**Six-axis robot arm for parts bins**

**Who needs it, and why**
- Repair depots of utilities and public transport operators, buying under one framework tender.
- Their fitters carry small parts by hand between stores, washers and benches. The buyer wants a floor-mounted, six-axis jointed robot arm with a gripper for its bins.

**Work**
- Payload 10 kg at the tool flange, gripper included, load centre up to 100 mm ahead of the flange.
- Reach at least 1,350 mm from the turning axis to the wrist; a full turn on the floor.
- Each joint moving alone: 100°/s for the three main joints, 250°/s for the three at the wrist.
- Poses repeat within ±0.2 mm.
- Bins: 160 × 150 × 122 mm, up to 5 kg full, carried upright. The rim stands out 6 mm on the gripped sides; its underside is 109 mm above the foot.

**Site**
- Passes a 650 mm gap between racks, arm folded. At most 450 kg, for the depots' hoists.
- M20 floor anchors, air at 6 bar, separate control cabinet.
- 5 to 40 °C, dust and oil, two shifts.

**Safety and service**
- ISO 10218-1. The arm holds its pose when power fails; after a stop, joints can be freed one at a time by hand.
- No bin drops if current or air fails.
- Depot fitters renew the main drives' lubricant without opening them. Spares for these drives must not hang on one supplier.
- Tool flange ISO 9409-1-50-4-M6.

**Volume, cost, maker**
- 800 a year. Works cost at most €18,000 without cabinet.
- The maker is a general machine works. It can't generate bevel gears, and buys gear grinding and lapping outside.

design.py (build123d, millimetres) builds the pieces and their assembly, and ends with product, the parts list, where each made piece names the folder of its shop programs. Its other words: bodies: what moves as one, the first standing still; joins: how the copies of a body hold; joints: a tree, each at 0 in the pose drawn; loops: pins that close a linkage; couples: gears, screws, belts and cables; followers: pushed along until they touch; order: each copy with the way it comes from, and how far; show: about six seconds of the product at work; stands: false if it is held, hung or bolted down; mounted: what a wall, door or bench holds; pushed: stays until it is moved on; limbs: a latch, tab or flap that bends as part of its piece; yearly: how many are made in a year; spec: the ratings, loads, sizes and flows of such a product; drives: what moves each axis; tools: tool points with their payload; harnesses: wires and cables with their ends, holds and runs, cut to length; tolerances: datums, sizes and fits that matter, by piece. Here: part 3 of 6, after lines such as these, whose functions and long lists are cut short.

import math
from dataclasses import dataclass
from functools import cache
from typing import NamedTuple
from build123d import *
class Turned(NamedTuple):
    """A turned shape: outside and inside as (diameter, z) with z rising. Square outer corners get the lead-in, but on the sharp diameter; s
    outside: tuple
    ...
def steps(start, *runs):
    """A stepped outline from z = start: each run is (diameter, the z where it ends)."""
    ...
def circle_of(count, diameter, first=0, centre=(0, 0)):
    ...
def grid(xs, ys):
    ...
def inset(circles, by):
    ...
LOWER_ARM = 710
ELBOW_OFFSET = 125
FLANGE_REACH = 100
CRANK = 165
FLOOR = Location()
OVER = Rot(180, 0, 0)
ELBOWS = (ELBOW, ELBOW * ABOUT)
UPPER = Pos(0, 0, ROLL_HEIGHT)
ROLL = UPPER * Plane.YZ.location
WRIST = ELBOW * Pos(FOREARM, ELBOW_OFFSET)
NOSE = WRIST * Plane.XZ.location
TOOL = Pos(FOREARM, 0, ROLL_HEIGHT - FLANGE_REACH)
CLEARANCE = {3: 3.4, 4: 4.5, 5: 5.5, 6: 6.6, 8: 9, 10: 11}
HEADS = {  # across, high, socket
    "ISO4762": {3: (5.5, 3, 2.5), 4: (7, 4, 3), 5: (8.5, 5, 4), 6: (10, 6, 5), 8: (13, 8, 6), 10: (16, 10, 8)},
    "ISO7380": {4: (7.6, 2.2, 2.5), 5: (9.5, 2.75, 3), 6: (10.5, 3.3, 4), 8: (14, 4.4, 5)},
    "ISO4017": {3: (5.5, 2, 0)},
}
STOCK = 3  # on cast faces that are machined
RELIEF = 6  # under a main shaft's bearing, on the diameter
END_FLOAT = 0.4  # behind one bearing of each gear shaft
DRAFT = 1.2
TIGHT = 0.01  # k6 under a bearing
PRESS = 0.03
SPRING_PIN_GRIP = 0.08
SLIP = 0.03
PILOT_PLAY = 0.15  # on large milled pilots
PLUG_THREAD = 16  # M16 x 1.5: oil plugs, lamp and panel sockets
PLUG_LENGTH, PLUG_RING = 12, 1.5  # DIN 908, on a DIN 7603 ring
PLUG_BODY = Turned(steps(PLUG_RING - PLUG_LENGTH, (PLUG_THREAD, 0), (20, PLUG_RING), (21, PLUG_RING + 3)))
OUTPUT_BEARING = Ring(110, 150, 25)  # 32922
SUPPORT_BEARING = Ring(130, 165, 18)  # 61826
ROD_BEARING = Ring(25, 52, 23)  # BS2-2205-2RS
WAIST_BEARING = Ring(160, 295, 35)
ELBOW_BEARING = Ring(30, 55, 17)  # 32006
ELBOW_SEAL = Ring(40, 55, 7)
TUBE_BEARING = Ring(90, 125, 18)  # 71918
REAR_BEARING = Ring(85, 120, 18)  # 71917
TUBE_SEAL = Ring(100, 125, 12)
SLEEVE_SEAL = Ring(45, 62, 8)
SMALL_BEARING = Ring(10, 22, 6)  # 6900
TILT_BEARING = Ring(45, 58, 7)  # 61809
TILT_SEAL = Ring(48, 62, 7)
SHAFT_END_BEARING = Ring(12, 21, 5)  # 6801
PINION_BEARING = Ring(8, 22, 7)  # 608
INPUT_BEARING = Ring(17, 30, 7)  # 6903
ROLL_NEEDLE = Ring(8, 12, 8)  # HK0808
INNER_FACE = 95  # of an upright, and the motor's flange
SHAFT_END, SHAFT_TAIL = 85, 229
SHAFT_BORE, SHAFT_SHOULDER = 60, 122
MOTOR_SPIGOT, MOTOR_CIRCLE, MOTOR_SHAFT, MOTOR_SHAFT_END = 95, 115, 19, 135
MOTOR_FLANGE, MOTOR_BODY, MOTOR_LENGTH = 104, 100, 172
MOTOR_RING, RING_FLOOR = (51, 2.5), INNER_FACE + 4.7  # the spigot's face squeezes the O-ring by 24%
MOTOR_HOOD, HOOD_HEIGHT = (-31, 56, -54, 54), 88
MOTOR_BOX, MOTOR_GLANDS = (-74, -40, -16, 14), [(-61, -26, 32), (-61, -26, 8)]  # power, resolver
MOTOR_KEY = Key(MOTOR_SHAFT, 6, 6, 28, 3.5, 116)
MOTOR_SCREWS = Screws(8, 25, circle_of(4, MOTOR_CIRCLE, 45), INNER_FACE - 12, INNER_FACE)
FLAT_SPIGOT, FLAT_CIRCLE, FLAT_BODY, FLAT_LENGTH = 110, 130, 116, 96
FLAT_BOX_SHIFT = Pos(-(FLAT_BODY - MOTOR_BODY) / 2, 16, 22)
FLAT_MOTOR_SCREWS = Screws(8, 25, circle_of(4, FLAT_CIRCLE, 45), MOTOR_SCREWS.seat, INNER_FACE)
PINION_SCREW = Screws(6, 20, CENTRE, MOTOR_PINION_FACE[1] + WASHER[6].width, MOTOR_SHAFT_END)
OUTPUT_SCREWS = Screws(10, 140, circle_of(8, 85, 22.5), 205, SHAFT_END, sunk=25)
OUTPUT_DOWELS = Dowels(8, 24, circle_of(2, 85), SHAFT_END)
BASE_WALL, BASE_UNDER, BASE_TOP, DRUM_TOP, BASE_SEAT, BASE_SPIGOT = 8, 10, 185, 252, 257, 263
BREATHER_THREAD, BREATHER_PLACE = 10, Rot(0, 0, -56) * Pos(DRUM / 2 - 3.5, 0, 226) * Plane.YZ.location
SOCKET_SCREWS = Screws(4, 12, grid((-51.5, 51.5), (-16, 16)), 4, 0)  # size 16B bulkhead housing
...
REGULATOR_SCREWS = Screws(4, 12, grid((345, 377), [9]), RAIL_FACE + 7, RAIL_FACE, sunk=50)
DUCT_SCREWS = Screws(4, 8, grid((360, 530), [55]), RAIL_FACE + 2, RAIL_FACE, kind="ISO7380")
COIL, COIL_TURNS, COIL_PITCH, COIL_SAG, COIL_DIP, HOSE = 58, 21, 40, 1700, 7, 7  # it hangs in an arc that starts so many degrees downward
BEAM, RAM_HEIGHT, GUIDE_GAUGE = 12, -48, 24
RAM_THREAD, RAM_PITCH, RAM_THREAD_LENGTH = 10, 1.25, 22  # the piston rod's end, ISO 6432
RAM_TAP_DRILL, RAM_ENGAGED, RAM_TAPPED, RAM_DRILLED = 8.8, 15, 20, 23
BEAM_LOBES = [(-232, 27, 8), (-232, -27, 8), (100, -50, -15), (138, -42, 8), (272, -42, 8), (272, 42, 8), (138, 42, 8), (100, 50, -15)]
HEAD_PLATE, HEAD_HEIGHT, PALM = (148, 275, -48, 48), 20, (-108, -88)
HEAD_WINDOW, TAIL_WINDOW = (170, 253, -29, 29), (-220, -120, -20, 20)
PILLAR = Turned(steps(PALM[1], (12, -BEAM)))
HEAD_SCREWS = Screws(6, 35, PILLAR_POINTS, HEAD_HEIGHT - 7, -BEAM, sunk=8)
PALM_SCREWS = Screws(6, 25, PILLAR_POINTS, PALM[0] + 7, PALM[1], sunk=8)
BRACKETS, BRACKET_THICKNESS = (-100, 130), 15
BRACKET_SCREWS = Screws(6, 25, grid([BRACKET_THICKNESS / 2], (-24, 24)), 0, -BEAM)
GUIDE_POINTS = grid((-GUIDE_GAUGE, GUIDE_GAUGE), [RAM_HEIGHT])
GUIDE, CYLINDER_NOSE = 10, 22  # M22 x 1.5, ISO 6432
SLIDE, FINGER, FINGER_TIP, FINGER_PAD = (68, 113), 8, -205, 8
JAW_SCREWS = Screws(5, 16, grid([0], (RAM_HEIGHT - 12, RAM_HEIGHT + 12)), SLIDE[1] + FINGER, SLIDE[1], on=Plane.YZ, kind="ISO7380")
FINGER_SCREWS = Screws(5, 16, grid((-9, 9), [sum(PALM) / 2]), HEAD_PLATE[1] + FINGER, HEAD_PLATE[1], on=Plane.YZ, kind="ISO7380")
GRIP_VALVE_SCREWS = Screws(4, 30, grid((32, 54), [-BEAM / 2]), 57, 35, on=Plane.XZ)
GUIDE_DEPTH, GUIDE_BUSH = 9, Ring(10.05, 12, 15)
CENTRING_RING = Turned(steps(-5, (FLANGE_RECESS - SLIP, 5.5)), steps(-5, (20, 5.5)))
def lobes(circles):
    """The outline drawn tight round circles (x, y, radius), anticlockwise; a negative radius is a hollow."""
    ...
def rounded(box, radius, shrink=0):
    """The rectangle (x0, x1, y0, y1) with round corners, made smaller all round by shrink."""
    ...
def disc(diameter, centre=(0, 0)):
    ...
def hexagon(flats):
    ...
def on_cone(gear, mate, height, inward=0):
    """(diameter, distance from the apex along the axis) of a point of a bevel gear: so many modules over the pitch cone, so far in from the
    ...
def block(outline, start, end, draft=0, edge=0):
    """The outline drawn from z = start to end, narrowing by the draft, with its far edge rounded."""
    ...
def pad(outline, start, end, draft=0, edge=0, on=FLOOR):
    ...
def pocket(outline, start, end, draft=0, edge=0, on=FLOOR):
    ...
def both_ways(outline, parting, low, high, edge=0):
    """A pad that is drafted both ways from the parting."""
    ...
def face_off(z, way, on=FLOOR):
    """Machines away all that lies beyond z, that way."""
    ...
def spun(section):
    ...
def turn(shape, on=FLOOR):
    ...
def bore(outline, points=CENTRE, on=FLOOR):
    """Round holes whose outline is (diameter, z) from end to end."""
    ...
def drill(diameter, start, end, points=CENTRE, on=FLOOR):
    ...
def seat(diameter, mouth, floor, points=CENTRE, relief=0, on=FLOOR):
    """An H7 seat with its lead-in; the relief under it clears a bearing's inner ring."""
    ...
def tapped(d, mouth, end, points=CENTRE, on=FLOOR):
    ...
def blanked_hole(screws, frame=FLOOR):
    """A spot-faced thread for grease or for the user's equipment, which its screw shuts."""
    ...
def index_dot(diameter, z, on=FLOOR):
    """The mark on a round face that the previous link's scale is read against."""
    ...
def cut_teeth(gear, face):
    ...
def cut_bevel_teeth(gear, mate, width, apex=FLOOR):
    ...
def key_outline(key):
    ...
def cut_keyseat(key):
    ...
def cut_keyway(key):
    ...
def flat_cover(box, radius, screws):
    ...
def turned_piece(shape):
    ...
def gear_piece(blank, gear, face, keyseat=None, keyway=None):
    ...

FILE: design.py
@cache
def lower_arm_outside():
    with BuildPart() as arm:
        pad(lobes(COLUMN_LOBES), 0, HUB_SIDE + 5, DRAFT)
        face_off(0, 1, Pos(0, 0, HUB_SIDE - 1) * Rot(-ARM_TAPER, 0, 0))
        fillet(arm.faces().sort_by(Axis.Z)[-1].edges(), ARM_EDGE)
        pad(disc(HUB), 0, HUB_SIDE, DRAFT, 6)
        pad(lobes(HEAD_LOBES), 0, HEAD_SIDE, DRAFT, 4)
        pad(rounded((80, ARM_PAD + STOCK, SWITCH_BOX[0] - 3, SWITCH_BOX[1] + 3), 4), 0, 40, DRAFT)
        pad(rounded((-18, 18, -35, 0), 4), 0, 22, DRAFT, on=FRONT_BUFFER)
        pad(rounded((70, GUARD_SEAT + STOCK, GUARD_FOOT - 14, GUARD_FOOT + 18), 4), 0, 40, DRAFT)
        mirror(about=Plane.XY)
        pad(disc(134), HUB_SIDE - 5, ARM_BOSS + STOCK, DRAFT)
        pad(rounded(ARM_LUG, 5), HUB_SIDE - 6, ARM_BOSS + STOCK, DRAFT)
        pad(rounded(ARM_BOX, 8, -2), HUB_SIDE - 10, ARM_BOX_SEAT + STOCK, DRAFT)
        pocket(disc(SUPPORT_BEARING.outside - 9), -HUB_SIDE, -HUB_ROOM + 2, DRAFT)
    return arm.part


@cache
def lower_arm_core():
    """The room in the arm, open under and behind the hub for the crank and between the head's cheeks for the cables."""
    column = [(84, 20, 15), (70, 475, 15), (50, 560, 15), (20, 560, 15), (-37, 475, 15), (-37, 20, 15)]
    neck = [(64, 440, 15), (63, 612, 15), (-17, 612, 15), (-19, 440, 15)]
    mouth = [(150, -82, 12), (70, -150, 12), (-150, -150, 12), (-150, 186, 12), (-20, 186, 12), (20, -22, -6)]
    with BuildPart() as core:
        for outline, half in ((lobes(column), HUB_ROOM), (disc(HUB - 2 * ARM_WALL - 2), HUB_ROOM), (lobes(mouth[::-1]), HUB_ROOM)):
            pad(outline, 0, half, DRAFT)
        pad(lobes(neck), 0, HEAD_SIDE - ARM_WALL, DRAFT, 5)
        pocket(rounded((-27, 27, -BUFFER_BOSS, 20), 8), HEAD_SIDE, 0, DRAFT, on=REAR_BUFFER)
        for room in (THROAT, (-80, 110, HEAD_FLOOR, LOWER_ARM + 80)):
            pad(rounded(room, 12), 0, HEAD_ROOM, DRAFT, HEAD_FILLET)
        pocket(disc(CAGE_BOSS, (0, LOWER_ARM)), HEAD_ROOM, ELBOW_CUP - CAGE_ROOM - CAGE_FLOOR, 45)
        mirror(about=Plane.XY)
    return core.part


def make_lower_arm():
    with BuildPart() as arm:
        add(lower_arm_outside())
        add(lower_arm_core(), mode=Mode.SUBTRACT)
        face_off(ARM_BOSS, 1)
        pocket(rounded(ARM_BOX, 8, -5), ARM_BOX_SEAT, ARM_BOSS)
        pocket(rounded(SWITCH_BOX, 0, -20), ARM_PAD, ARM_PAD + 10, on=Plane.YZ)
        pocket(rounded((GUARD_FOOT - 6, LOWER_ARM, -60, 60), 0), GUARD_SEAT, ARM_PAD, on=Plane.YZ)
        for place in RATING_PLACES:
            pocket(rounded(RATING_PLATE, 6.5, -1), RATING_SEAT, ARM_PAD, on=place)
        pocket(rounded((HUB / 2, LOWER_ARM, ROD_LANE - ROD_TUBE / 2, ROD_LANE + ROD_TUBE / 2), 0, -3), ROD_GROOVE, ROD_GROOVE - 10, on=Plane.YZ)
        pocket(rounded(ARM_WINDOW, 7, -1), WINDOW_SEAT, WINDOW_SEAT - 10, on=Plane.YZ)
        pocket(rounded((ARM_WINDOW[0] + 14, ARM_WINDOW[1] - 14, ARM_WINDOW[2] + 4, ARM_WINDOW[3] - 4), 7), WINDOW_SEAT, WINDOW_SEAT + 15, on=Plane.YZ)
        seat(OUTPUT_BEARING.bore + SLIP, ARM_BOSS, SHAFT_END)
        drill(SHAFT_BORE, 0, SHAFT_END)
        seat(SUPPORT_BEARING.outside, -HUB_SIDE, -HUB_ROOM + 1)
        for way in (1, -1):
            seat(ELBOW_BEARING.outside, way * HEAD_SIDE, way * ELBOW_CUP, [(0, LOWER_ARM)])  # blind, so that the grease stays in
            drill(CAGE_BORE, way * ELBOW_CUP, way * (ELBOW_CUP - CAGE_ROOM), [(0, LOWER_ARM)])
            for x, y in ARM_HOLES[way]:
                bore(steps(way * (HUB_ROOM - 1), (8, way * round(HUB_SIDE - 2.5 - y * math.tan(math.radians(ARM_TAPER)))), (20, way * HUB_SIDE)), [(x, y)])
        OUTPUT_SCREWS.tap(through=0)
        OUTPUT_DOWELS.hole_and_slot()
        ARM_BOX_SCREWS.tap()
        ARM_HOLD[2].clear(ARM_CLAMP)
        SWITCH_SCREWS.tap(through=70)
        GUARD_SCREWS.tap()
        WINDOW_SCREWS.tap(through=-40)
        EARTH_SCREW.tap(through=ARM_PAD)
        SHOULDER_INDEX.ream()
        ELBOW_INDEX.ream()
        tapped(BUFFER_THREAD, 0, -BUFFER_STUD - 2, on=BUFFER_PLACES[0])
        bore(steps(-BUFFER_BOSS - 2, (BUFFER_THREAD, 0), (40, 15)), on=BUFFER_PLACES[1])
    return arm.part


def make_window_plate():
    return flat_cover(ARM_WINDOW, 6, WINDOW_SCREWS)


def make_rating_plate():
    with BuildPart() as plate:
        pad(rounded(RATING_PLATE, 5), RATING_SEAT, RATING_SEAT + 2)
    return plate.part


def make_cable_guard():
    """A ribbed rubber strip in front of the cables; the elbow housing folds it back between the cheeks."""
    with BuildPart() as guard:
        with BuildSketch():
            with BuildLine():
                Polyline((GUARD_SEAT + 4, GUARD_ROOT), (GUARD_SEAT + 4, GUARD_FOOT), (GUARD_SEAT, GUARD_FOOT), GUARD_LINE[0])
                ThreePointArc(GUARD_LINE[0], GUARD_LINE[GUARD_RIBS // 2], GUARD_LINE[-1])
                Line(GUARD_LINE[-1], (GUARD_LINE[-1][0] + 4, GUARD_LINE[-1][1]))
                for (x0, y0), (x1, y1) in zip(GUARD_LINE, GUARD_LINE[1:]):
                    SagittaArc((x0 + 4, y0), (x1 + 4, y1), -3)
            make_face()
        extrude(amount=GUARD_WIDTH / 2, both=True)
        GUARD_SCREWS.clear()
    return guard.part


@cache
def crank_casting():
    parting = sum(CRANK_WEB) / 2
    with BuildPart() as crank:
        both_ways(lobes([(0, 0, 52), (CRANK, 0, 24)]), parting, CRANK_WEB[0] + 2, CRANK_WEB[1] - 2, 4)
        both_ways(disc(110), parting, CRANK_WEB[0] - STOCK, CRANK_SPIGOT + STOCK, 2)
        both_ways(disc(54, (CRANK, 0)), parting, CRANK_BOSS - STOCK, CRANK_WEB[1], 2)
    return crank.part


def crank_core():
    with BuildPart() as core:
        both_ways(disc(50), sum(CRANK_WEB) / 2, CRANK_BOSS - 10, CRANK_SPIGOT + 30)
    return core.part


def make_crank():
    with BuildPart() as crank:
        add(crank_casting())
        add(crank_core(), mode=Mode.SUBTRACT)
        face_off(CRANK_SPIGOT, 1)
        face_off(CRANK_BOSS, -1)
        pocket(disc(120) - disc(SHAFT_BORE - PILOT_PLAY), SHAFT_END, SHAFT_END + 10)
        pocket(disc(120), CRANK_WEB[0], 0)
        seat(ROD_PIN, CRANK_BOSS, SHAFT_END, [(CRANK, 0)])
        OUTPUT_SCREWS.tap()
        OUTPUT_DOWELS.ream()
    return crank.part


def tapped_pin(shape, screw):
    with BuildPart() as pin:
        turn(shape)
        screw.tap()
    return pin.part


def make_crank_pin():
    return tapped_pin(CRANK_PIN, CRANK_PIN_SCREW)


def make_tail_pin():
    return tapped_pin(TAIL_PIN, TAIL_SCREW)

def make_tail_spacer():
    return turned_piece(TAIL_SPACER)


def make_tail_sleeve():
    return turned_piece(TAIL_SLEEVE)


@cache
def make_rod_eye():
    with BuildPart() as eye:
        with BuildSketch():
            Circle(ROD_EYE / 2)
            Rectangle(ROD_TUBE + 2, ROD_SHANK, align=(Align.CENTER, Align.MIN))
            fillet(vertices().filter_by_position(Axis.Y, 1, ROD_SHANK - 1), 9)
        extrude(amount=ROD_WIDTH / 2, both=True)
        seat(ROD_BEARING.outside - PRESS, ROD_WIDTH / 2, -ROD_BEARING.width / 2)
        drill(ROD_BEARING.outside - RELIEF, -ROD_WIDTH, 0)
    return eye.part


def make_rod_tube():
    with BuildPart() as tube:
        with BuildSketch(Plane.XY.offset(ROD_SHANK)):
            RectangleRounded(ROD_TUBE, ROD_TUBE, 2 * ROD_WALL)
            RectangleRounded(ROD_TUBE - 2 * ROD_WALL, ROD_TUBE - 2 * ROD_WALL, ROD_WALL, mode=Mode.SUBTRACT)
        extrude(amount=LOWER_ARM - 2 * ROD_SHANK)
    return tube.part


# ---------------------------------------------------------------- Elbow and roll drive

@cache
def make_elbow_pin():
    with BuildPart() as pin:
        turn(ELBOW_PIN)
        ELBOW_SCREWS.clear()
    return pin.part


def shim(size):
    with BuildPart() as ring:
        pad(disc(size.outside) - disc(size.bore), 0, size.width)
    return ring.part


def make_elbow_shim():
    return shim(ELBOW_SHIM)


def make_tube_shim():
    return shim(TUBE_SHIM)


def hump_outline(half):
    return lobes([(HUMP_NOSE, 0, half), (-120, half - 20, 20), (-120, 20 - half, 20)])


@cache
def elbow_housing_outside():
    rear, radius = HOUSING_REAR - STOCK - 3, BARREL / 2
    ledge = rounded((rear - 30, EAR_NOSE, -EAR_FACE - 6, EAR_FACE + 6), 14)
    with BuildPart() as ears:
        pad(lobes([(0, -ELBOW_OFFSET, EAR_RADIUS), (EAR_NOSE, 8, 4), (rear - 8, 8, 4)]), -120, 120, on=Plane.XZ)
        add(block(ledge, 0, -200, DRAFT), mode=Mode.INTERSECT)
        pocket(rounded((-200, 200, -TAIL_ROOM - 2.5, TAIL_ROOM + 2.5), 10), -200, 1 - radius, DRAFT)
    with BuildPart() as ends:
        both_ways(rounded((rear, HOUSING_FRONT + STOCK + 1, -200, 200), 10), 0, -200, 200)
    with BuildPart() as housing:
        pad(disc(BARREL), rear - 10, HOUSING_FRONT + 10, on=Plane.YZ)
        pad(hump_outline(HUMP_HALF), 0, HUMP_TOP + STOCK, HUMP_LEAN)
        face_off(rear - 8, -1, Plane.YZ)
        fillet([edge for edge in housing.edges() if 10 < edge.center().Z < radius + 1 and 0 < edge.center().X < HOUSING_FRONT and abs(edge.tangent_at().Z) < 0.1], HUMP_BLEND)
        add(ears.part)
        pad(ledge, 0, 10, 45)
        both_ways(rounded((*RAIL_PAD, -RAIL_SEAT - STOCK, -60), 5), 0, -13, 13)
        add(ends.part, mode=Mode.INTERSECT)
        pocket(hump_outline(50), HUMP_TOP + STOCK, 69, DRAFT, 6)
    return housing.part


def elbow_housing_core():
    return Plane.YZ * spun(Turned(steps(HOUSING_REAR - 50, (HOUSING_CORE, 2), (HOUSING_ROOM, 115), (HOUSING_RIB, 127), (HOUSING_ROOM, TUBE_BEARINGS[1] - 12), (HOUSING_CORE, HOUSING_FRONT + 50)), lead=0).section())


def make_elbow_housing():
    axis = Plane.YZ.location
    with BuildPart() as housing:
        add(elbow_housing_outside())
        add(elbow_housing_core(), mode=Mode.SUBTRACT)
        face_off(HUMP_TOP, 1)
        face_off(HOUSING_REAR, -1, axis)
        face_off(HOUSING_FRONT, 1, axis)
        pocket(rounded((*RAIL_PAD, -15, 15), 0, -5), RAIL_SEAT, EAR_FACE, on=Plane.XZ)
        seat(TUBE_SEAL.outside, HOUSING_REAR, TUBE_BEARINGS[0], on=axis)
        seat(REAR_BEARING.outside, TUBE_BEARINGS[0], TUBE_BEARINGS[0] + REAR_BEARING.width, on=axis)
        seat(TUBE_BEARING.outside, HOUSING_FRONT, TUBE_BEARINGS[1], on=axis)
        for frame in ELBOWS:
            ear = UPPER.inverse() * frame
            face_off(EAR_FACE, 1, ear)
            seat(ELBOW_SEAL.bore, EAR_FACE, HEAD_SIDE, on=ear)
            ELBOW_SCREWS.tap(ear)
        tapped(8, -EAR_FACE, 15 - EAR_FACE, grid((-24, 80), [-22]), Plane.XZ)  # equipment pads
        REAR_SCREWS.tap(axis)
        REAR_DOWELS.ream(axis)
        LID_SCREWS.tap()
        ELBOW_PLATE_SCREWS.tap(Plane.XZ.location)
        RAIL_BRACKET_SCREWS.tap(Plane.XZ.location, 40)
    return housing.part


@cache
def motor_lid_casting():
    under = HUMP_TOP - STOCK
    with BuildPart() as lid:
        pad(hump_outline(LID_HALF), under, LID_TOP, HUMP_LEAN, 12)
        add(block(rounded((HOUSING_REAR + 0.5, 300, -100, 100), 5), under, LID_TOP + 5, DRAFT), mode=Mode.INTERSECT)
        pocket(hump_outline(49), under, LID_TOP - 5, 3, 5)
    return lid.part


def make_motor_lid():
    with BuildPart() as lid:
        add(motor_lid_casting())
        face_off(HUMP_TOP, -1)
        LID_SCREWS.clear()
    return lid.part


def make_gear_plate():
    with BuildPart() as plate:
        pad(lobes(SECTION_LOBES), PLATE_REAR, HOUSING_REAR)
        drill(TUBE_SEAL.bore + 4, PLATE_REAR, HOUSING_REAR)
        drill(CABLE_PASS_BORE, PLATE_REAR, HOUSING_REAR, [CABLE_PASS])
        drill(SMALL_SPIGOT, PLATE_REAR, HOUSING_REAR, [ROLL_MOTOR_CENTRE])
        seat(SMALL_BEARING.outside, PLATE_REAR, PLATE_REAR + SMALL_BEARING.width + END_FLOAT, [ROLL_SHAFT_CENTRE], 19)
        SMALL_MOTOR_SCREWS.tap(ROLL_MOTOR_SEAT, 11)
        REAR_SCREWS.clear()
        REAR_DOWELS.ream()
    return plate.part


@cache
def rear_housing_outside():
    front, grown = PLATE_REAR + STOCK, (PLATE_REAR - TAIL_END) * math.tan(math.radians(DRAFT))
    with BuildPart() as housing:
        both_ways(lobes(REAR_LOBES), TAIL_END, REAR_FACE - STOCK, BULKHEAD + 10)
        fillet(housing.faces().sort_by(Axis.Z)[-1].edges(), 10)
        pad(lobes(inset(SECTION_LOBES, 1 - grown)), TAIL_END, front, DRAFT)
        pad(rounded((-TAIL_SIDE - 1, TAIL_SIDE + 1, TAIL_FOOT, -20), 8, -grown), TAIL_END, front, DRAFT)
        for diameter, centre in ((TUBE_GEAR.tip, (0, 0)), (ROLL_WHEEL.tip - 1, ROLL_SHAFT_CENTRE)):
            pocket(disc(diameter, centre), front, CHAMBER_FLOOR + STOCK, DRAFT)
    return housing.part


@cache
def rear_housing_core():
    """The wiring room, and the slot under its floor in which the link rod swings."""
    with BuildPart() as core:
        both_ways(lobes(inset(REAR_LOBES, 9)), TAIL_END, REAR_FACE - 45, BULKHEAD)
        pocket(rounded((-90, 90, TAIL_FOOT, ROOM_FLOOR), 0), TAIL_END - 2, BULKHEAD)
        pocket(rounded((*GLAND_DOME[:3], BULKHEAD + 20), 14, -8), -ROOM_FLOOR, -GLAND_WALL[1], edge=4, on=Plane.XZ)
        both_ways(rounded((-TAIL_ROOM - 3, TAIL_ROOM + 3, TAIL_FOOT - 45, -104), 6), TAIL_END, TAIL_END - 20, PLATE_REAR + 25)
        pad(rounded((-TAIL_ROOM - 2.5, TAIL_ROOM + 2.5, TAIL_FOOT, SLOT_ROOF), 6), TAIL_END + 8, PLATE_REAR + 25, DRAFT)
        pad(rounded(GLAND_DOME, 8), 10 - SLOT_ROOF, -GLAND_WALL[0], edge=3, on=Plane.XZ)
    return core.part


def gear_chamber():
    with BuildSketch() as chamber:
        add([disc(TUBE_GEAR.tip + 5), disc(ROLL_WHEEL.tip + 4, ROLL_SHAFT_CENTRE), disc(26, ROLL_MOTOR_CENTRE)])
    return chamber.face()


def make_rear_housing():
    with BuildPart() as housing:
        add(rear_housing_outside())
        add(rear_housing_core(), mode=Mode.SUBTRACT)
        face_off(PLATE_REAR, 1)
        face_off(REAR_FACE, -1)
        pocket(gear_chamber(), PLATE_REAR, CHAMBER_FLOOR)
        drill(56, CHAMBER_FLOOR, BULKHEAD)
        drill(CABLE_PASS_BORE, PLATE_REAR, BULKHEAD, [CABLE_PASS])
        seat(SLEEVE_SEAL.outside, CHAMBER_FLOOR, CHAMBER_FLOOR - SLEEVE_SEAL.width)
        seat(SMALL_BEARING.outside, CHAMBER_FLOOR, CHAMBER_FLOOR - SMALL_BEARING.width, [ROLL_SHAFT_CENTRE], 19)
        seat(ROLL_NEEDLE.outside - 2 * TIGHT, CHAMBER_FLOOR, CHAMBER_FLOOR - ROLL_NEEDLE.width - 1, [ROLL_MOTOR_CENTRE])
        pocket(rounded((-28, 28, -14, 14), 8.5), 0, 10, on=TAIL_CLAMP)
        pocket((rounded(TAIL_CORNER, 0) - disc(2 * TAIL_ROUND, TAIL_CORNER[1::2])).face(), -80, 80, on=Plane.YZ)
        bore(steps(-80, (38, -TAIL_SIDE), (ROD_PIN, TAIL_SIDE), (38, 80)), on=ROLL.inverse() * TAIL_PLACE)
        drill(11, -80, 80, [(90, 0)], ROLL.inverse() * TAIL_PLACE)  # for the user's equipment
        bore(steps(ROOF_SEAT - 12, (PLUG_THREAD, ROOF_SEAT), (34, ROOF_SEAT + 8)), [LAMP, AIR_INLET], Plane.ZX)
        drill(CLEARANCE[REAR_SCREWS.d], PLATE_REAR, BULKHEAD, REAR_SCREWS.points)
        REAR_DOWELS.ream()
        REAR_COVER_SCREWS.tap()
        TAIL_HOLD[2].tap(TAIL_CLAMP)
        WRIST_HOLD[2].clear(WRIST_CLAMP)
        drill(GLAND_HOLE, *GLAND_WALL, on=TAIL_GLAND)
    return housing.part


def make_rear_cover():
    with BuildPart() as cover:
        pad(lobes(inset(REAR_LOBES, 0.5)), REAR_COVER_SCREWS.seat, REAR_FACE)
        drill(PLUG_THREAD, REAR_COVER_SCREWS.seat, REAR_FACE, USER_SOCKETS)
        REAR_COVER_SCREWS.clear()
    return cover.part


def make_tube_gear():
    with BuildPart() as gear:
        turn(TUBE_GEAR_BLANK)
        TUBE_GEAR_SCREWS.clear()
        TUBE_GEAR_DOWELS.ream(reach=15)
        cut_teeth(TUBE_GEAR, TUBE_GEAR_FACE)
    return gear.part


def make_roll_shaft():
    return gear_piece(ROLL_SHAFT, ROLL_PINION, ROLL_PINION_FACE, keyseat=ROLL_KEY)


def make_roll_wheel():
    return gear_piece(ROLL_WHEEL_BLANK, ROLL_WHEEL, ROLL_WHEEL_FACE, keyway=ROLL_KEY)


def motor_socket():
    """A pinion's bore for the small motor's shaft, with the hole for its cross pin."""
    seat(SMALL_SHAFT, SMALL_SHOULDER, SMALL_SOCKET_END)
    PINION_PIN.ream(reach=12)


def make_roll_pinion():
    with BuildPart() as pinion:
        turn(ROLL_MOTOR_BLANK)
        motor_socket()
        cut_teeth(ROLL_MOTOR_PINION, ROLL_MOTOR_FACE)
    return pinion.part


def tube_flange():
    """Its sides lean from the middle, for draft."""
    return lobes([(64, 0, 10), (60, 50, 12), (-60, 50, 12), (-64, 0, 10), (-60, -50, 12), (60, -50, 12)])


def arm_tube_outside():
    rear, collar, shaft = TUBE_END - STOCK, TUBE_COLLAR - STOCK, TUBE_BEARING.bore / 2 + STOCK
    with BuildPart() as flange:
        both_ways(rounded((-90, 90, TUBE_FLANGE - STOCK - 1, TUBE_FRONT + STOCK + 1), 0), 0, -70, 70)
    with BuildPart() as tube:
        pad(tube_flange(), TUBE_FLANGE - 10, TUBE_FRONT + 10)
        add(Plane.XZ * flange.part, mode=Mode.INTERSECT)
        add(spun([(0, rear - 4), (shaft, rear), (shaft, collar - 2, 3), (BARREL / 2 + 2, collar),
                  *((d / 2 + 2, z) for d, z in TUBE_OUTSIDE[-2:]), (0, TUBE_FLANGE)]))
    return tube.part


def arm_tube_core():
    return spun(Turned(((TUBE_ROOM[0][0], TUBE_END - 50), *TUBE_ROOM[1:-1], (TUBE_ROOM[-1][0], TUBE_FRONT + 50)), lead=0).section())


def make_arm_tube():
    with BuildPart() as tube:
        turn(Turned(TUBE_OUTSIDE, lead=1))
        pad(tube_flange(), TUBE_FLANGE, TUBE_FRONT)
        add(arm_tube_core(), mode=Mode.SUBTRACT)
        for side in COLLAR_SIDES:
            blanked_hole(COLLAR_SCREW, Rot(0, 0, side))
        TUBE_GEAR_SCREWS.tap()
        TUBE_GEAR_DOWELS.ream()
        WRIST_SCREWS.clear()
        WRIST_DOWELS.ream()
    return tube.part


# ---------------------------------------------------------------- Wrist

@cache
def wrist_half_casting():
    top = WRIST_RIM + STOCK
    with BuildPart() as half:
        pad(lobes(WRIST_LOBES), CHEEK, top, DRAFT)
        pad((lobes(WRIST_LOBES) & rounded((-300, WRIST_THROAT, -100, 100), 0)).face(), CHEEK, -STOCK, DRAFT)
        pocket(lobes(WRIST_ROOM), top, LAND, DRAFT)
        pocket(rounded((-205, -86, -51, 51), 10), LAND, HALF_FLOOR, DRAFT, 3)
        pad(disc(24, CROSS_PIN_CENTRE), HALF_FLOOR - 1, CROSS_PIN_SEAT + 2, DRAFT)
        pad(rounded((-215, WRIST_REAR + INPUT_SEAT + INPUT_BEARING.width + 2, -20, 20), 5), HALF_FLOOR - 1, MOTOR_LANE + 20, DRAFT)
        pocket(disc(46), LAND, CHEEK, DRAFT)
    return half.part


def sector_recess():
    """The sector plate slides along its round wall, which has the pinion's centre."""
    with BuildSketch() as recess:
        add(disc(2 * SECTOR_RADII[1] + 0.1, CROSS_PIN_CENTRE))
        add(rounded((-110, 0, -36, 36), 0), mode=Mode.INTERSECT)
        add(rounded((-110, SUPPORT[1] + 8, SUPPORT[2] - 3, 47), 0))
        fillet([v for v in recess.vertices() if v.X > -100 and abs(v.Y) > 1], 3.5)
    return recess.face()


@cache
def make_wrist_half():
    tube = WRIST.inverse() * ROLL
    with BuildPart() as half:
        add(wrist_half_casting())
        face_off(0, -1)
        face_off(WRIST_RIM, 1)
        face_off(WRIST_REAR, -1, Plane.YZ)
        pocket(sector_recess(), LEDGE, LAND + 1)
        drill(30, CROSS_PIN_SEAT, CROSS_PIN_SEAT + 5, [CROSS_PIN_CENTRE])
        drill(SMALL_BEARING.bore, 0, CROSS_PIN_SEAT, [CROSS_PIN_CENTRE])
        seat(TILT_SEAL.outside, CHEEK, TILT_BEARING_SEAT - 0.5)
        bore(steps(CHEEK, (TILT_BEARING.outside, TILT_BEARING_SEAT + TILT_BEARING.width), (55, LAND)))
        seat(SMALL_SPIGOT, 0, INPUT_SEAT + INPUT_BEARING.width + 3, on=WRIST_MOTOR_SEAT)  # one bore for the motor's spigot and the input bearing
        SMALL_MOTOR_SCREWS.tap(WRIST_MOTOR_SEAT)
        WRIST_SCREWS.tap(tube)
        WRIST_DOWELS.ream(tube)
        HALF_SCREWS.clear()
        HALF_SCREWS.tap(OVER, -HALF_FLOOR - 1)
        HALF_DOWELS.ream()
        WRIST_COVER_SCREWS.tap()
        COVER_END_SCREWS.tap()
        WRIST_COVER_DOWELS.ream()
        SECTOR_SCREWS.tap(through=CHEEK)
        SUPPORT_SCREWS.tap()
        SUPPORT_DOWEL.ream()
        blanked_hole(FILLER_SCREW)
    return half.part


@cache
def wrist_cover_casting():
    outline = [(0, 0, WRIST_NOSE - 0.6), (WRIST_REAR + 8, 53.4, 8), (WRIST_REAR + 8, -53.4, 8)]
    with BuildPart() as cover:
        pad(lobes(outline), WRIST_RIM - 2, WRIST_SIDE, 2, 5)
        pad(disc(44), WRIST_SIDE - 1, WRIST_SIDE + 2.5, 20)
        pocket(disc(33), WRIST_SIDE + 2.5, WRIST_SIDE + 1, 20)
        pad(rounded((-190, -42, -49, 49), 8), WRIST_SIDE - 1, WRIST_SIDE + 1, 20)
        pad(disc(28, CROSS_PIN_CENTRE), WRIST_SIDE, WRIST_SIDE + 4, 20)
        pocket(disc(10, CROSS_PIN_CENTRE), WRIST_SIDE + 4, WRIST_SIDE + 3, 20)
    return cover.part


@cache
def make_wrist_cover():
    with BuildPart() as cover:
        add(wrist_cover_casting())
        face_off(WRIST_RIM, -1)
        for bearing, centre, play in ((SHAFT_END_BEARING, (0, 0), 0), (PINION_BEARING, CROSS_PIN_CENTRE, END_FLOAT)):
            seat(bearing.outside, WRIST_RIM, WRIST_RIM + bearing.width + play, [centre], bearing.outside - 2)
        WRIST_COVER_SCREWS.clear()
        COVER_END_SCREWS.clear()
        WRIST_COVER_DOWELS.hole_and_slot()
        blanked_hole(GREASE_SCREW)
    return cover.part


def input_bevel_blank():
    cone = [on_cone(INPUT_BEVEL, CROWN_BEVEL, *spot) for spot in ((BEVEL_ADDENDUM, 0), (BEVEL_ADDENDUM, INPUT_BEVEL_FACE))]
    shoulder = INPUT_SEAT + INPUT_BEARING.width
    shank = steps(SMALL_SHOULDER, (INPUT_BEARING.bore - 0.2, INPUT_SEAT - 2)) + steps(INPUT_SEAT, (INPUT_BEARING.bore + TIGHT, shoulder), (19, shoulder + 1.5), (13, APEX - cone[0][1]))
    return Turned((*shank, *((d, APEX - z) for d, z in cone)), lead=0.3)


def crown_bevel_blank():
    heel_root, heel, toe, toe_root = [(d, MOTOR_LANE + z) for d, z in (on_cone(CROWN_BEVEL, INPUT_BEVEL, *spot) for spot in
                                      ((-1.6, 0), (BEVEL_ADDENDUM, 0), (BEVEL_ADDENDUM, INPUT_BEVEL_FACE), (-2.5, INPUT_BEVEL_FACE)))]
    inside = steps(CROWN_BEARINGS[0], (CROWN_BORE, CROWN_BEARINGS[0] + SMALL_BEARING.width), (19.5, CROWN_BEARINGS[1]), (CROWN_BORE, CROWN_RECESS), (PINION_FLANGE, CROWN_BACK))
    return Turned(((42, CROWN_BEARINGS[0]), (42, toe[1]), toe, heel, (heel[0], CROWN_BACK)), inside, 0.3)


def drive_bevel_blank():
    cone = [on_cone(DRIVE_BEVEL, DISC_BEVEL, *spot) for spot in ((BEVEL_ADDENDUM, DISC_BEVEL_FACE), (BEVEL_ADDENDUM, 0))]
    shank = steps(cone[1][1], (cone[1][0], LAND - 9), (BEVEL_NECK, LAND + 0.5), (WHEEL_FLANGE, WHEEL_SEAT), (WHEEL_BORE - SLIP, WRIST_FACE[1]))  # the taps run out in the neck
    return Turned(((cone[0][0], DRIVE_BEVEL_FRONT), *shank), steps(DRIVE_BEVEL_FRONT, (NEEDLE.outside - 2 * TIGHT, WRIST_FACE[1])), 0.3)


def disc_bevel_blank():
    toe, heel, back = [on_cone(DISC_BEVEL, DRIVE_BEVEL, *spot) for spot in ((BEVEL_ADDENDUM, DISC_BEVEL_FACE), (BEVEL_ADDENDUM, 0), (-1.2, 0))]
    return Turned((toe, heel, *steps(back[1], (back[0], 22), (25, DISC_BEARINGS[0]))), steps(toe[1], (27, DISC_BEVEL_FRONT), (DISC_KEY.shaft, DISC_BEARINGS[0])), 0.3, 27)


@cache
def make_input_bevel():
    with BuildPart() as bevel:
        turn(input_bevel_blank())
        motor_socket()
        cut_bevel_teeth(INPUT_BEVEL, CROWN_BEVEL, INPUT_BEVEL_FACE, Pos(0, 0, APEX) * OVER)
    return bevel.part


@cache
def make_crown_bevel():
    blank = crown_bevel_blank()
    with BuildPart() as bevel:
        turn(blank)
        pocket(disc(blank.outside[2][0]) - disc(blank.outside[0][0]), MOTOR_LANE, CROWN_RECESS - 1)  # run-out for the teeth
        CROWN_SCREWS.tap()
        cut_bevel_teeth(CROWN_BEVEL, INPUT_BEVEL, INPUT_BEVEL_FACE, Pos(0, 0, MOTOR_LANE))
    return bevel.part


def make_drive_bevel():
    with BuildPart() as bevel:
        turn(drive_bevel_blank())
        DRIVE_SCREWS.tap(through=LAND)
        DRIVE_PINS.ream()
        cut_bevel_teeth(DRIVE_BEVEL, DISC_BEVEL, DISC_BEVEL_FACE)
    return bevel.part


def make_disc_bevel():
    with BuildPart() as bevel:
        turn(disc_bevel_blank())
        cut_keyway(DISC_KEY)
        cut_bevel_teeth(DISC_BEVEL, DRIVE_BEVEL, DISC_BEVEL_FACE, DISC_BEVEL_TURN)
    return bevel.part


@cache
def make_cross_pin():
    return tapped_pin(CROSS_PIN, CROSS_PIN_SCREW)


def ring_blank(size, lead=0.2):
    return Turned(steps(0, (size.outside, size.width)), steps(0, (size.bore, size.width)), lead)


def make_crown_spacer():
    return turned_piece(ring_blank(CROWN_SPACER))


def make_disc_spacer():
    return turned_piece(ring_blank(DISC_SPACER))


@cache
def make_wrist_pinion():
    with BuildPart() as pinion:
        turn(WRIST_PINION_BLANK)
        FLANGE_PIN.ream()
        cut_teeth(WRIST_PINION, WRIST_PINION_FACE)
    return pinion.part


def make_pinion_flange():
    with BuildPart() as flange:
        turn(PINION_FLANGE_BLANK)
        CROWN_SCREWS.clear()
        FLANGE_PIN.ream()
    return flange.part


@cache
def make_idler():
    with BuildPart() as idler:
        turn(IDLER_BLANK)
        drill(IDLER_HOLE, *WRIST_FACE, circle_of(9, IDLER_CIRCLE))
        cut_teeth(IDLER, WRIST_FACE)
    return idler.part


@cache
def make_eccentric():
    """A ring spanner on its head turns it, and holds it while the screw inside clamps it and the bearing's inner ring to the sector plate."""
    with BuildPart() as eccentric:
        turn(ECCENTRIC)
        pocket(disc(30) - hexagon(ECCENTRIC_FLATS), IDLER_SEAT, WRIST_RIM)
        pocket(disc(30) - disc(ECCENTRIC_SPIGOT - SLIP, *ECCENTRIC_SCREW.points), ECCENTRIC_FOOT, IDLER_SEAT + 0.2)
        ECCENTRIC_SCREW.clear()
    return eccentric.part


@cache
def make_sector_plate():
    with BuildPart() as plate:
        with BuildSketch(Plane.XY.offset(LEDGE)):
            with Locations(CROSS_PIN_CENTRE):
                Circle(SECTOR_RADII[1])
                Circle(SECTOR_RADII[0], mode=Mode.SUBTRACT)
            add(rounded((CROSS_PIN_CENTRE[0] + 18, 0, *SECTOR_EDGES), 0), mode=Mode.INTERSECT)
        extrude(amount=LAND - LEDGE)
        pad(disc(22, *ECCENTRIC_SCREW.points), LAND, IDLER_SEAT, on=ECCENTRIC_PLACE)
        SECTOR_SCREWS.clear(wider=1)
        drill(ECCENTRIC_SPIGOT, ECCENTRIC_FOOT - 0.2, IDLER_SEAT, ECCENTRIC_SCREW.points, ECCENTRIC_PLACE)
        ECCENTRIC_SCREW.tap(ECCENTRIC_PLACE, LEDGE)
        PULL_SCREW.tap()
    return plate.part


@cache
def make_counter_support():
    with BuildPart() as support:
        pad(rounded(SUPPORT, 2), LEDGE, LAND)
        SUPPORT_SCREWS.clear()
        SUPPORT_DOWEL.ream()
        PUSH_SCREW.tap(through=-SUPPORT[2])
        PULL_SCREW.clear()
    return support.part

@cache
def make_wrist_wheel():
    with BuildPart() as wheel:
        turn(WRIST_WHEEL_BLANK)
        RIM_SCREWS.clear()
        DRIVE_PINS.ream(reach=13)
        drill(WEB_HOLE, *WRIST_FACE, WHEEL_HOLES)
        cut_teeth(WRIST_WHEEL, WRIST_FACE)
    return wheel.part


@cache
def tilt_body_casting():
    with BuildPart() as body:
        both_ways(disc(TILT_DRUM), 0, -TILT_SIDE, TILT_SIDE, 3)
        both_ways(rounded((-TILT_NECK / 2, TILT_NECK / 2, -TILT_FACE - STOCK, 0), 5), 0, 1 - TILT_SIDE, TILT_SIDE - 1, 3)
        both_ways(disc(TILT_SEAL.bore + 2 * STOCK + 2), 0, -LAND - STOCK, WRIST_FACE[1] + STOCK)
    return body.part


def make_tilt_body():
    nose = Plane.XZ.location
    with BuildPart() as body:
        add(tilt_body_casting())
        face_off(TILT_SIDE, 1)
        face_off(-TILT_SIDE, -1)
        face_off(TILT_FACE, 1, nose)
        turn(Turned(JOURNAL))
        turn(Turned(HOLLOW_JOURNAL))
        seat(TILT_CAVITY, TILT_FACE, -2, on=nose)
        bore(steps(-LAND, (JOURNAL_BORE, JOURNAL_FLOOR), (SHAFT_BODY, SHAFT_STOP), (SHAFT_PASS, WRIST_RIM)))
        blanked_hole(NECK_SCREWS)
        index_dot(TILT_DRUM, TILT_SIDE - 6, OVER * TILT_SCALE_TURN)
        NOSE_SCREWS.tap(nose)
        RIM_SCREWS.tap()
        DRIVE_PINS.ream()
    return body.part


def make_tilt_shaft():
    return turned_piece(TILT_SHAFT)


def make_thrust_washer():
    return turned_piece(THRUST_WASHER)


def make_tilt_nose():
    with BuildPart() as nose:
        turn(NOSE_BLANK)
        Box(TILT_NECK, TILT_NECK, 2 * FLANGE_REACH, mode=Mode.INTERSECT)
        NOSE_SCREWS.clear()
    return nose.part


def make_nose_shim():
    with BuildPart() as plate:
        pad(disc(NOSE_CORNERS) - disc(TILT_CAVITY + 0.4), TILT_FACE, TILT_FACE + NOSE_SHIM)
        Box(TILT_NECK, TILT_NECK, 2 * FLANGE_REACH, mode=Mode.INTERSECT)
        NOSE_SCREWS.clear()
    return plate.part


def make_tool_disc():
    with BuildPart() as tool_disc:
        turn(TOOL_DISC)
        cut_keyseat(DISC_KEY)
        DISC_SCREW.tap()
        TOOL_SCREWS.tap(through=NOSE_END)
        TOOL_DOWEL.ream()
        index_dot(FLANGE, NOSE_END + 5)
    return tool_disc.part


def scale_plate(diameter, degrees, width, ticks):
    with BuildPart() as strip:
        with BuildSketch(Plane.XZ.rotated((0, 0, -degrees / 2))):
            with Locations((diameter / 2, 0)):
                Rectangle(SCALE_THICKNESS, width, align=Align.MIN)
        revolve(axis=Axis.Z, revolution_arc=degrees)
        with PolarLocations(diameter / 2 + SCALE_THICKNESS, ticks, -0.4 * degrees, 0.8 * degrees, endpoint=True):
            Box(0.6, 0.2, 0.6 * width, align=(Align.CENTER, Align.CENTER, Align.MIN), mode=Mode.SUBTRACT)
    return strip.part


def make_waist_scale():
    return scale_plate(*WAIST_SCALE)


def make_shoulder_scale():
    return scale_plate(*SHOULDER_SCALE)


def make_elbow_scale():
    return scale_plate(*ELBOW_SCALE)


def make_roll_vernier():
    return scale_plate(*ROLL_VERNIER)


def make_roll_scale():
    return scale_plate(*ROLL_SCALE)


def make_tilt_scale():
    return scale_plate(*TILT_SCALE)


def make_disc_scale():
    return scale_plate(*DISC_SCALE)


# ---------------------------------------------------------------- Brackets on the upper arm

def make_elbow_plate():
    with BuildPart() as plate:
        pad(rounded(ELBOW_PLATE, 6), DRESS_FACE, ELBOW_PLATE_SCREWS.seat)
        pocket(lobes([(-200, -90, 10), (-75, -90, 10), (-75, -45, 10), (-130, 5, 10), (-200, 5, 10)]), DRESS_FACE, ELBOW_PLATE_SCREWS.seat)
        ELBOW_PLATE_SCREWS.clear()
        ELBOW_BOX_SCREWS.tap(through=DRESS_FACE)
    return plate.part


def make_rail_bracket():
    with BuildPart() as bracket:
        pad(rounded(RAIL_BRACKET, 8), RAIL_SEAT, DRESS_FACE)
        RAIL_BRACKET_SCREWS.clear()
        RAIL_SCREWS.tap()
    return bracket.part


def make_valve_rail():
    with BuildPart() as rail:
        pad(lobes(RAIL_LOBES), DRESS_FACE, RAIL_FACE)
        for window in RAIL_WINDOWS:
            pocket(rounded(window, 12), DRESS_FACE, RAIL_FACE)
        RAIL_SCREWS.clear()
        for screws in (VALVE_BLOCK_SCREWS, FOREARM_BOX_SCREWS, REGULATOR_SCREWS, DUCT_SCREWS):
            screws.tap(through=DRESS_FACE)
    return rail.part


# ---------------------------------------------------------------- Gripper

def make_gripper_beam():
    flange = TOOL.inverse() * NOSE
    with BuildPart() as beam:
        pad(lobes(BEAM_LOBES), -BEAM, 0)
        seat(FLANGE_RECESS, 0, -5)
        for window in (HEAD_WINDOW, TAIL_WINDOW):
            pocket(rounded(window, 10), -BEAM, 0)
        TOOL_SCREWS.clear(flange)
        TOOL_DOWEL.ream(flange)
        HEAD_SCREWS.clear()
        GRIP_VALVE_SCREWS.tap()
        for x in BRACKETS:
            BRACKET_SCREWS.clear(Pos(x, 0))
    return beam.part


def make_centring_ring():
    return turned_piece(CENTRING_RING)


def make_head_plate():
    with BuildPart() as plate:
        pad(rounded(HEAD_PLATE, 6), 0, HEAD_HEIGHT)
        pocket(rounded(HEAD_WINDOW, 10), 0, HEAD_HEIGHT)
        HEAD_SCREWS.clear()
    return plate.part


def make_palm_plate():
    with BuildPart() as plate:
        pad(rounded(HEAD_PLATE, 6), *PALM)
        pocket(rounded(HEAD_WINDOW, 10), *PALM)
        PALM_SCREWS.clear()
        FINGER_SCREWS.tap()
    return plate.part


@cache
def make_pillar():
    with BuildPart() as pillar:
        turn(PILLAR)
        for screws in (HEAD_SCREWS, PALM_SCREWS):
            tapped(screws.d, screws.joint, screws.thread_end)
    return pillar.part


def guide_bracket(way):
    """It holds the guide rods' ends in blind bores that open this way."""
    with BuildPart() as bracket:
        pad(rounded((-35, 35, RAM_HEIGHT - 20, -BEAM), 3), 0, BRACKET_THICKNESS, on=Plane.YZ)
        mouth = BRACKET_THICKNESS * (way > 0)
        seat(GUIDE, mouth, mouth - way * GUIDE_DEPTH, GUIDE_POINTS, on=Plane.YZ)
        if way > 0:
            drill(CYLINDER_NOSE, 0, BRACKET_THICKNESS, [(0, RAM_HEIGHT)], Plane.YZ)
        BRACKET_SCREWS.tap()
    return bracket.part


def make_cylinder_bracket():
    return guide_bracket(1)


def make_end_bracket():
    return guide_bracket(-1)


def make_jaw_slide():
    with BuildPart() as slide:
        pad(rounded((-33, 33, RAM_HEIGHT - 20, RAM_HEIGHT + 20), 3), *SLIDE, on=Plane.YZ)
        drill(GUIDE_BUSH.outside, *SLIDE, GUIDE_POINTS, Plane.YZ)
        bore(steps(SLIDE[0], (RAM_THREAD, SLIDE[0] + RAM_TAPPED), (RAM_TAP_DRILL, SLIDE[0] + RAM_DRILLED)), [(0, RAM_HEIGHT)], Plane.YZ)
        JAW_SCREWS.tap()
    return slide.part


def finger(top, screws):
    with BuildPart() as blade:
        pad(lobes([(12, top - 4, 4), (-12, top - 4, 4), (-26, FINGER_TIP + 50, -10), (-35, FINGER_TIP + 30, 5), (-35, FINGER_TIP + 5, 5),
                   (35, FINGER_TIP + 5, 5), (35, FINGER_TIP + 30, 5), (26, FINGER_TIP + 50, -10)]), screws.joint, screws.seat)
        screws.clear(screws.frame.inverse())
    return blade.part


def make_moving_finger():
    return finger(RAM_HEIGHT + 20, JAW_SCREWS)


def make_fixed_finger():
    return finger(PALM[1], FINGER_SCREWS)


# ---------------------------------------------------------------- Bought parts

@cache
def make_screw(kind, d, length):
    across, high, socket = HEADS[kind][d]
    with BuildPart() as screw:
        pad(disc(d), -length, 0)
        if socket:
            pad(disc(across), 0, high, edge=high * (0.1 if kind == "ISO4762" else 0.75))
            pocket(hexagon(socket), high, 0.45 * high)
        else:
            pad(hexagon(across), 0, high)
    return screw.part


@cache
def make_dowel(d, length):
    return turned_piece(Turned(steps(0, (d, length)), lead=0.3))


@cache
def make_spring_pin(d, length):
    return turned_piece(Turned(steps(0, (d + SPRING_PIN_GRIP, length)), steps(0, (0.6 * d, length)), 0.2))


@cache
def make_key(key):
    with BuildPart() as feather:
        pad(key_outline(key), key.floor, key.floor + key.height, on=Plane.YZ)
    return feather.part


@cache
def make_ring(size, lead=0):
    """A washer, spacer, bush or needle bearing."""
    return turned_piece(ring_blank(size, lead))


@cache
def make_inner_ring(size):
    """With the track of its balls."""
    depth = size.outside - size.bore
    with BuildPart() as ring:
        turn(Turned(steps(0, (size.bore + 0.27 * depth, size.width)), steps(0, (size.bore, size.width)), 0.3))
        with Locations((0, 0, size.width / 2)):
            Torus((size.outside + size.bore) / 4, 0.145 * depth)
    return ring.part


@cache
def make_outer_ring(size):
    depth = size.outside - size.bore
    with BuildPart() as ring:
        turn(Turned(steps(0, (size.outside, size.width)), steps(0, (size.outside - 0.27 * depth, size.width)), 0.3))
        with Locations((0, 0, size.width / 2)):
            Torus((size.outside + size.bore) / 4, 0.145 * depth + 0.05, mode=Mode.SUBTRACT)
    return ring.part


@cache
def make_cup(size):
    """A taper roller bearing's outer ring, with its back on z = 0."""
    depth, width = size.outside - size.bore, 0.78 * size.width
    return turned_piece(Turned(steps(0, (size.outside, width)), ((size.outside - 0.36 * depth, 0), (size.outside - 0.12 * depth, width))))


@cache
def make_cone(size):
    """Its inner ring, with the track of the rollers."""
    depth, width = size.outside - size.bore, 0.78 * size.width
    race = lambda share: (size.outside - (0.36 - 0.24 * share) * depth - 0.1, share * width)
    outside = (*steps(0, (size.bore + 0.2 * depth, 0.15 * width)), race(0.15), race(0.98), *steps(0.98 * width, (size.bore + 0.45 * depth, size.width)))
    return turned_piece(Turned(outside, steps(0, (size.bore, size.width))))


@cache
def make_seal(size):
    """A lip seal, open toward +z."""
    section = [(0.93, 0), (1, 0.1), (1, 1), (0.76, 1), (0.72, 0.28), (0.3, 0.28), (0.36, 0.9), (0.2, 0.95), (0, 0.72), (0.16, 0.28), (0.18, 0)]
    with BuildPart() as seal:
        add(spun([((size.bore + out * (size.outside - size.bore)) / 2, up * size.width) for out, up in section]))
    return seal.part


def make_waist_inner_ring():
    middle = BASE_SEAT + WAIST_BEARING.width / 2
    with BuildPart() as ring:
        turn(Turned(((222, BASE_SEAT), (222, middle - 10), (242, middle), (222, middle + 10), (222, BEARING_TOP)), steps(BASE_SEAT, (WAIST_BEARING.bore, BEARING_TOP))))
        HUB_SCREWS.clear()
    return ring.part


def make_waist_outer_ring():
    middle = BASE_SEAT + WAIST_BEARING.width / 2
    with BuildPart() as ring:
        turn(Turned(steps(BASE_SEAT, (WAIST_BEARING.outside, BEARING_TOP)), ((228.1, BASE_SEAT), (228.1, middle - 7), (242.1, middle), (228.1, middle + 7), (228.1, BEARING_TOP))))
        RING_SCREWS.clear()
    return ring.part


def connection_box(place):
    lid = (*MOTOR_BOX[2:], -6, 46)
    pad(rounded(MOTOR_BOX, 4), *lid[2:], on=place)
    pocket(rounded(lid, 0, -1) - rounded(lid, 0, 0.6), MOTOR_BOX[0] + 4.2, MOTOR_BOX[0] + 4.8, on=place * Plane.YZ.location)  # seam of the lid
    for mouth in MOTOR_GLANDS:
        pad(hexagon(15), 0, MOTOR_BOX[2] - mouth[1], on=place * Pos(*mouth) * Plane.ZX.location)


@cache
def make_main_motor():
    tail = INNER_FACE - MOTOR_LENGTH
    fins = [run for z in range(0, 66, 11) for run in ((MOTOR_BODY - 8, z + 4), (MOTOR_BODY, z + 11))]
    with BuildPart() as case:
        turn(Turned(steps(tail, (MOTOR_BODY - 14, tail + 24), (MOTOR_BODY, 0), *fins, (MOTOR_BODY - 4, INNER_FACE), (MOTOR_SPIGOT - SLIP, INNER_FACE + 2.8)), lead=1.5))  # resolver, brake, stator
        pad(rounded((-MOTOR_FLANGE / 2, MOTOR_FLANGE / 2) * 2, 11), MOTOR_SCREWS.seat, INNER_FACE)
        connection_box(FLOOR)
        drill(25.1, tail + 8, INNER_FACE + 3)
        MOTOR_SCREWS.clear()
    return case.part


@cache
def make_waist_motor():
    """The same motor under a tall hood, which is set off outward so that the lower arm passes it."""
    tail = INNER_FACE - MOTOR_LENGTH
    with BuildPart() as case:
        add(make_main_motor())
        pad(rounded(MOTOR_HOOD, 30), tail + 6, tail - HOOD_HEIGHT, edge=5)
        pocket(rounded(MOTOR_HOOD, 30, -1) - rounded(MOTOR_HOOD, 29, 1), tail - HOOD_HEIGHT + 16, tail - HOOD_HEIGHT + 17)  # seam of the lid
        drill(18, tail + 6, tail - HOOD_HEIGHT, MOTOR_SCREWS.points)  # flutes for the driver
    return case.part


def make_flat_motor():
    tail = INNER_FACE - FLAT_LENGTH
    fins = [run for z in range(14, 69, 11) for run in ((FLAT_BODY - 8, z + 4), (FLAT_BODY, z + 11))]
    with BuildPart() as case:
        turn(Turned(steps(tail, (FLAT_BODY - 12, 14), *fins, (FLAT_BODY - 4, INNER_FACE), (FLAT_SPIGOT - SLIP, INNER_FACE + 2.8)), lead=1.5))  # the brake lies round the resolver
        pad(rounded((-FLAT_BODY / 2, FLAT_BODY / 2) * 2, 11), FLAT_MOTOR_SCREWS.seat, INNER_FACE)
        connection_box(FLAT_BOX_SHIFT)
        drill(25.1, tail + 8, INNER_FACE + 3)
        FLAT_MOTOR_SCREWS.clear()
    return case.part


def make_motor_ring():
    inside, cord = MOTOR_RING
    with BuildPart() as ring:
        Torus((inside + cord) / 2, cord / 2)
    return ring.part


def make_main_rotor(length=MOTOR_LENGTH):
    with BuildPart() as rotor:
        turn(Turned(steps(INNER_FACE - length + 8.1, (25, INNER_FACE + 3), (MOTOR_SHAFT + TIGHT, MOTOR_SHAFT_END))))
        cut_keyseat(MOTOR_KEY)
        PINION_SCREW.tap()
    return rotor.part


def make_flat_rotor():
    return make_main_rotor(FLAT_LENGTH)


@cache
def make_small_motor():
    with BuildPart() as case:
        turn(Turned(steps(-SMALL_LENGTH, (SMALL_BODY - 4, -96), (SMALL_BODY, -66), (SMALL_BODY - 2, -64), (SMALL_BODY, 0), (SMALL_SPIGOT - SLIP, 2.5))))  # resolver, brake, stator
        pad(rounded((-32.5, 32.5, -12.5, 12.5), 4.5), SMALL_MOTOR_SCREWS.seat, 0)
        pad(rounded((-20, 20, -6, 6), 1), SMALL_SOCKETS[0][2], -SMALL_LENGTH)
        drill(12.1, 6 - SMALL_LENGTH, SMALL_SHOULDER)
        SMALL_MOTOR_SCREWS.clear()
    return case.part


@cache
def make_small_rotor():
    with BuildPart() as rotor:
        turn(Turned(steps(6.1 - SMALL_LENGTH, (12, SMALL_SHOULDER), (SMALL_SHAFT, SMALL_SHAFT_END))))
        PINION_PIN.ream()
    return rotor.part


@cache
def make_oil_plug():
    with BuildPart() as plug:
        turn(PLUG_BODY)
        pocket(hexagon(8), PLUG_RING + 3, -3)
    return plug.part


@cache
def make_vent_plug():  # shuts a gearbox's filler above the oil, and lets warm air out
    with BuildPart() as plug:
        turn(PLUG_BODY)
        pad(hexagon(17), PLUG_RING + 3, PLUG_RING + 9)
        pad(disc(16), PLUG_RING + 9, PLUG_RING + 13, edge=2)
    return plug.part


def make_breather():
    with BuildPart() as vent:
        pad(disc(BREATHER_THREAD), -BASE_WALL, 1)
        pad(hexagon(14), 1, 6)
        pad(disc(12), 6, 9, edge=2)
    return vent.part


@cache
def make_cover_post():
    with BuildPart() as post:
        pad(hexagon(10), 0, COVER_POST)
        pad(disc(6), -8, 0)
        drill(6, COVER_POST - 14, COVER_POST)
    return post.part


@cache
def make_board_post():
    with BuildPart() as post:
        pad(hexagon(5.5) - disc(3), BASE_UNDER, BOARD_HEIGHT)
    return post.part


def make_stop_pad():
    with BuildPart() as buffer:
        pad(rounded((-STOP_PAD, 0, *ARM_STOP[2:]), 0), ARM_STOP_TOP, INNER_FACE)
    return buffer.part


def make_buffer():
    with BuildPart() as buffer:
        turn(BUFFER)
        pad(disc(BUFFER_THREAD), -BUFFER_STUD, 0)
    return buffer.part


def make_cable_clamp(bundle, height, screws):
    half = screws.points[1][0] + 7
    with BuildPart() as clamp:
        pad(rounded((-half, half, -8, 8), 3), 0, max(screws.seat, height + bundle / 2 + 4))
        drill(bundle, -10, 10, [(0, height)], Plane.XZ)
        screws.clear() if screws.way > 0 else screws.tap()
    return clamp.part


def make_waist_bush():
    return turned_piece(Turned(steps(BRIDGE_SEAT - 6, (46, BRIDGE_SEAT), (40, BRIDGE_SCREWS.seat), (46, BRIDGE_SEAT + 11)), steps(BRIDGE_SEAT - 6, (WAIST_BUNDLE, BRIDGE_SEAT + 11)), 1))


def make_tail_grommet():
    low, high = GLAND_WALL
    return turned_piece(Turned(steps(low - 3, (GLAND_HOLE + 3, low), (GLAND_HOLE, high), (GLAND_HOLE + 6, high + 3)), steps(low - 3, (ARM_BUNDLE, high + 3)), 1))


def make_tube_bush():
    """It is closed round the wrist harness outside the tube's mouth, and pushed in with it up to its collar."""
    start, collar = TUBE_BUSH
    return turned_piece(Turned(steps(start, (TUBE_ROOM[0][0] + 0.4, collar), (TUBE_ROOM[0][0] + 14, collar + 6)), steps(start, (TUBE_BUNDLE, collar + 6)), 1))


@cache
def make_base_socket():
    with BuildPart() as socket:
        pad(rounded((-56.5, 56.5, -21.5, 21.5), 4), 0, SOCKET_SCREWS.seat)
        pad(rounded((-46.5, 46.5, -21.5, 21.5), 5), 0, 29)
        pad(rounded((-48, 48, -23, 23), 6), 29, 44, edge=4)  # dust cap
        pad(rounded((-7, 7, -26, 26), 2), 12, 47, edge=1.5)  # locking lever
        pad(rounded(SOCKET_CUTOUT, 6.5, 1), -14, 0)
        SOCKET_SCREWS.clear()
    return socket.part


def make_release_button():
    with BuildPart() as button:
        turn(Turned(steps(-BUTTON_DEPTH, (14, -15), (BUTTON, 0), (23, 7))))
        bore(steps(4, (18, 7)))  # the button lies sunk in its guard collar
        pad(disc(12), 4, 5, edge=0.5)
    return button.part


def make_button_nut():
    with BuildPart() as nut:
        pad(hexagon(19) - disc(BUTTON), -BASE_WALL - 3, -BASE_WALL)
    return nut.part


def earth_ways():
    return grid([sum(EARTH_BAR[:2]) / 2], [sum(EARTH_BAR[2:]) / 2 + (k - (EARTH_WAYS - 1) / 2) * EARTH_PITCH for k in range(EARTH_WAYS)])


def make_earth_bar():
    with BuildPart() as bar:
        pad(rounded(EARTH_BAR, 1), SHELF_TOP, EARTH_BAR_SCREWS.seat)
        for point in earth_ways():
            pad(disc(6, point), EARTH_BAR_SCREWS.seat, EARTH_BAR_SCREWS.seat + 4, edge=1)
        EARTH_BAR_SCREWS.clear()
    return bar.part


def make_backup_battery():
    x0, x1, y0, y1 = BATTERY
    mouth, y, z = BATTERY_SOCKET
    with BuildPart() as battery:
        pad(rounded(BATTERY, 8), SHELF_TOP, SHELF_TOP + BATTERY_HEIGHT, edge=2)
        pad(rounded((x0 + 10, x1 - 10, y0 - 11, y1 + 11), 3), SHELF_TOP, BATTERY_SCREWS.seat)
        pad(rounded((y - 5, y + 5, z - 6, z + 6), 1), mouth, x0, on=Plane.YZ)
        BATTERY_SCREWS.clear()
    return battery.part


@cache
def make_user_socket():
    with BuildPart() as socket:
        pad(rounded((-12, 12, -12, 12), 3), 0, 3)
        turn(Turned(steps(-10, (PLUG_THREAD, 0), (18, 14))))
        pocket(disc(12) - disc(8.2), 14, 6)  # M12, A-coded
    return socket.part


def make_lamp():
    with BuildPart() as lamp:
        pad(disc(PLUG_THREAD), -14, 0)
        pad(disc(32), 0, 24, 4, 9)
    return lamp.part


def make_air_inlet():
    with BuildPart() as inlet:
        pad(disc(PLUG_THREAD), -7, 0)
        pad(hexagon(22), 0, 22)
        pad(disc(14), 22, 36, edge=1)
        pad(disc(13, (13, 0)), 0, 24, edge=1, on=Plane.ZX)
        drill(HOSE, 22, 36)
    return inlet.part
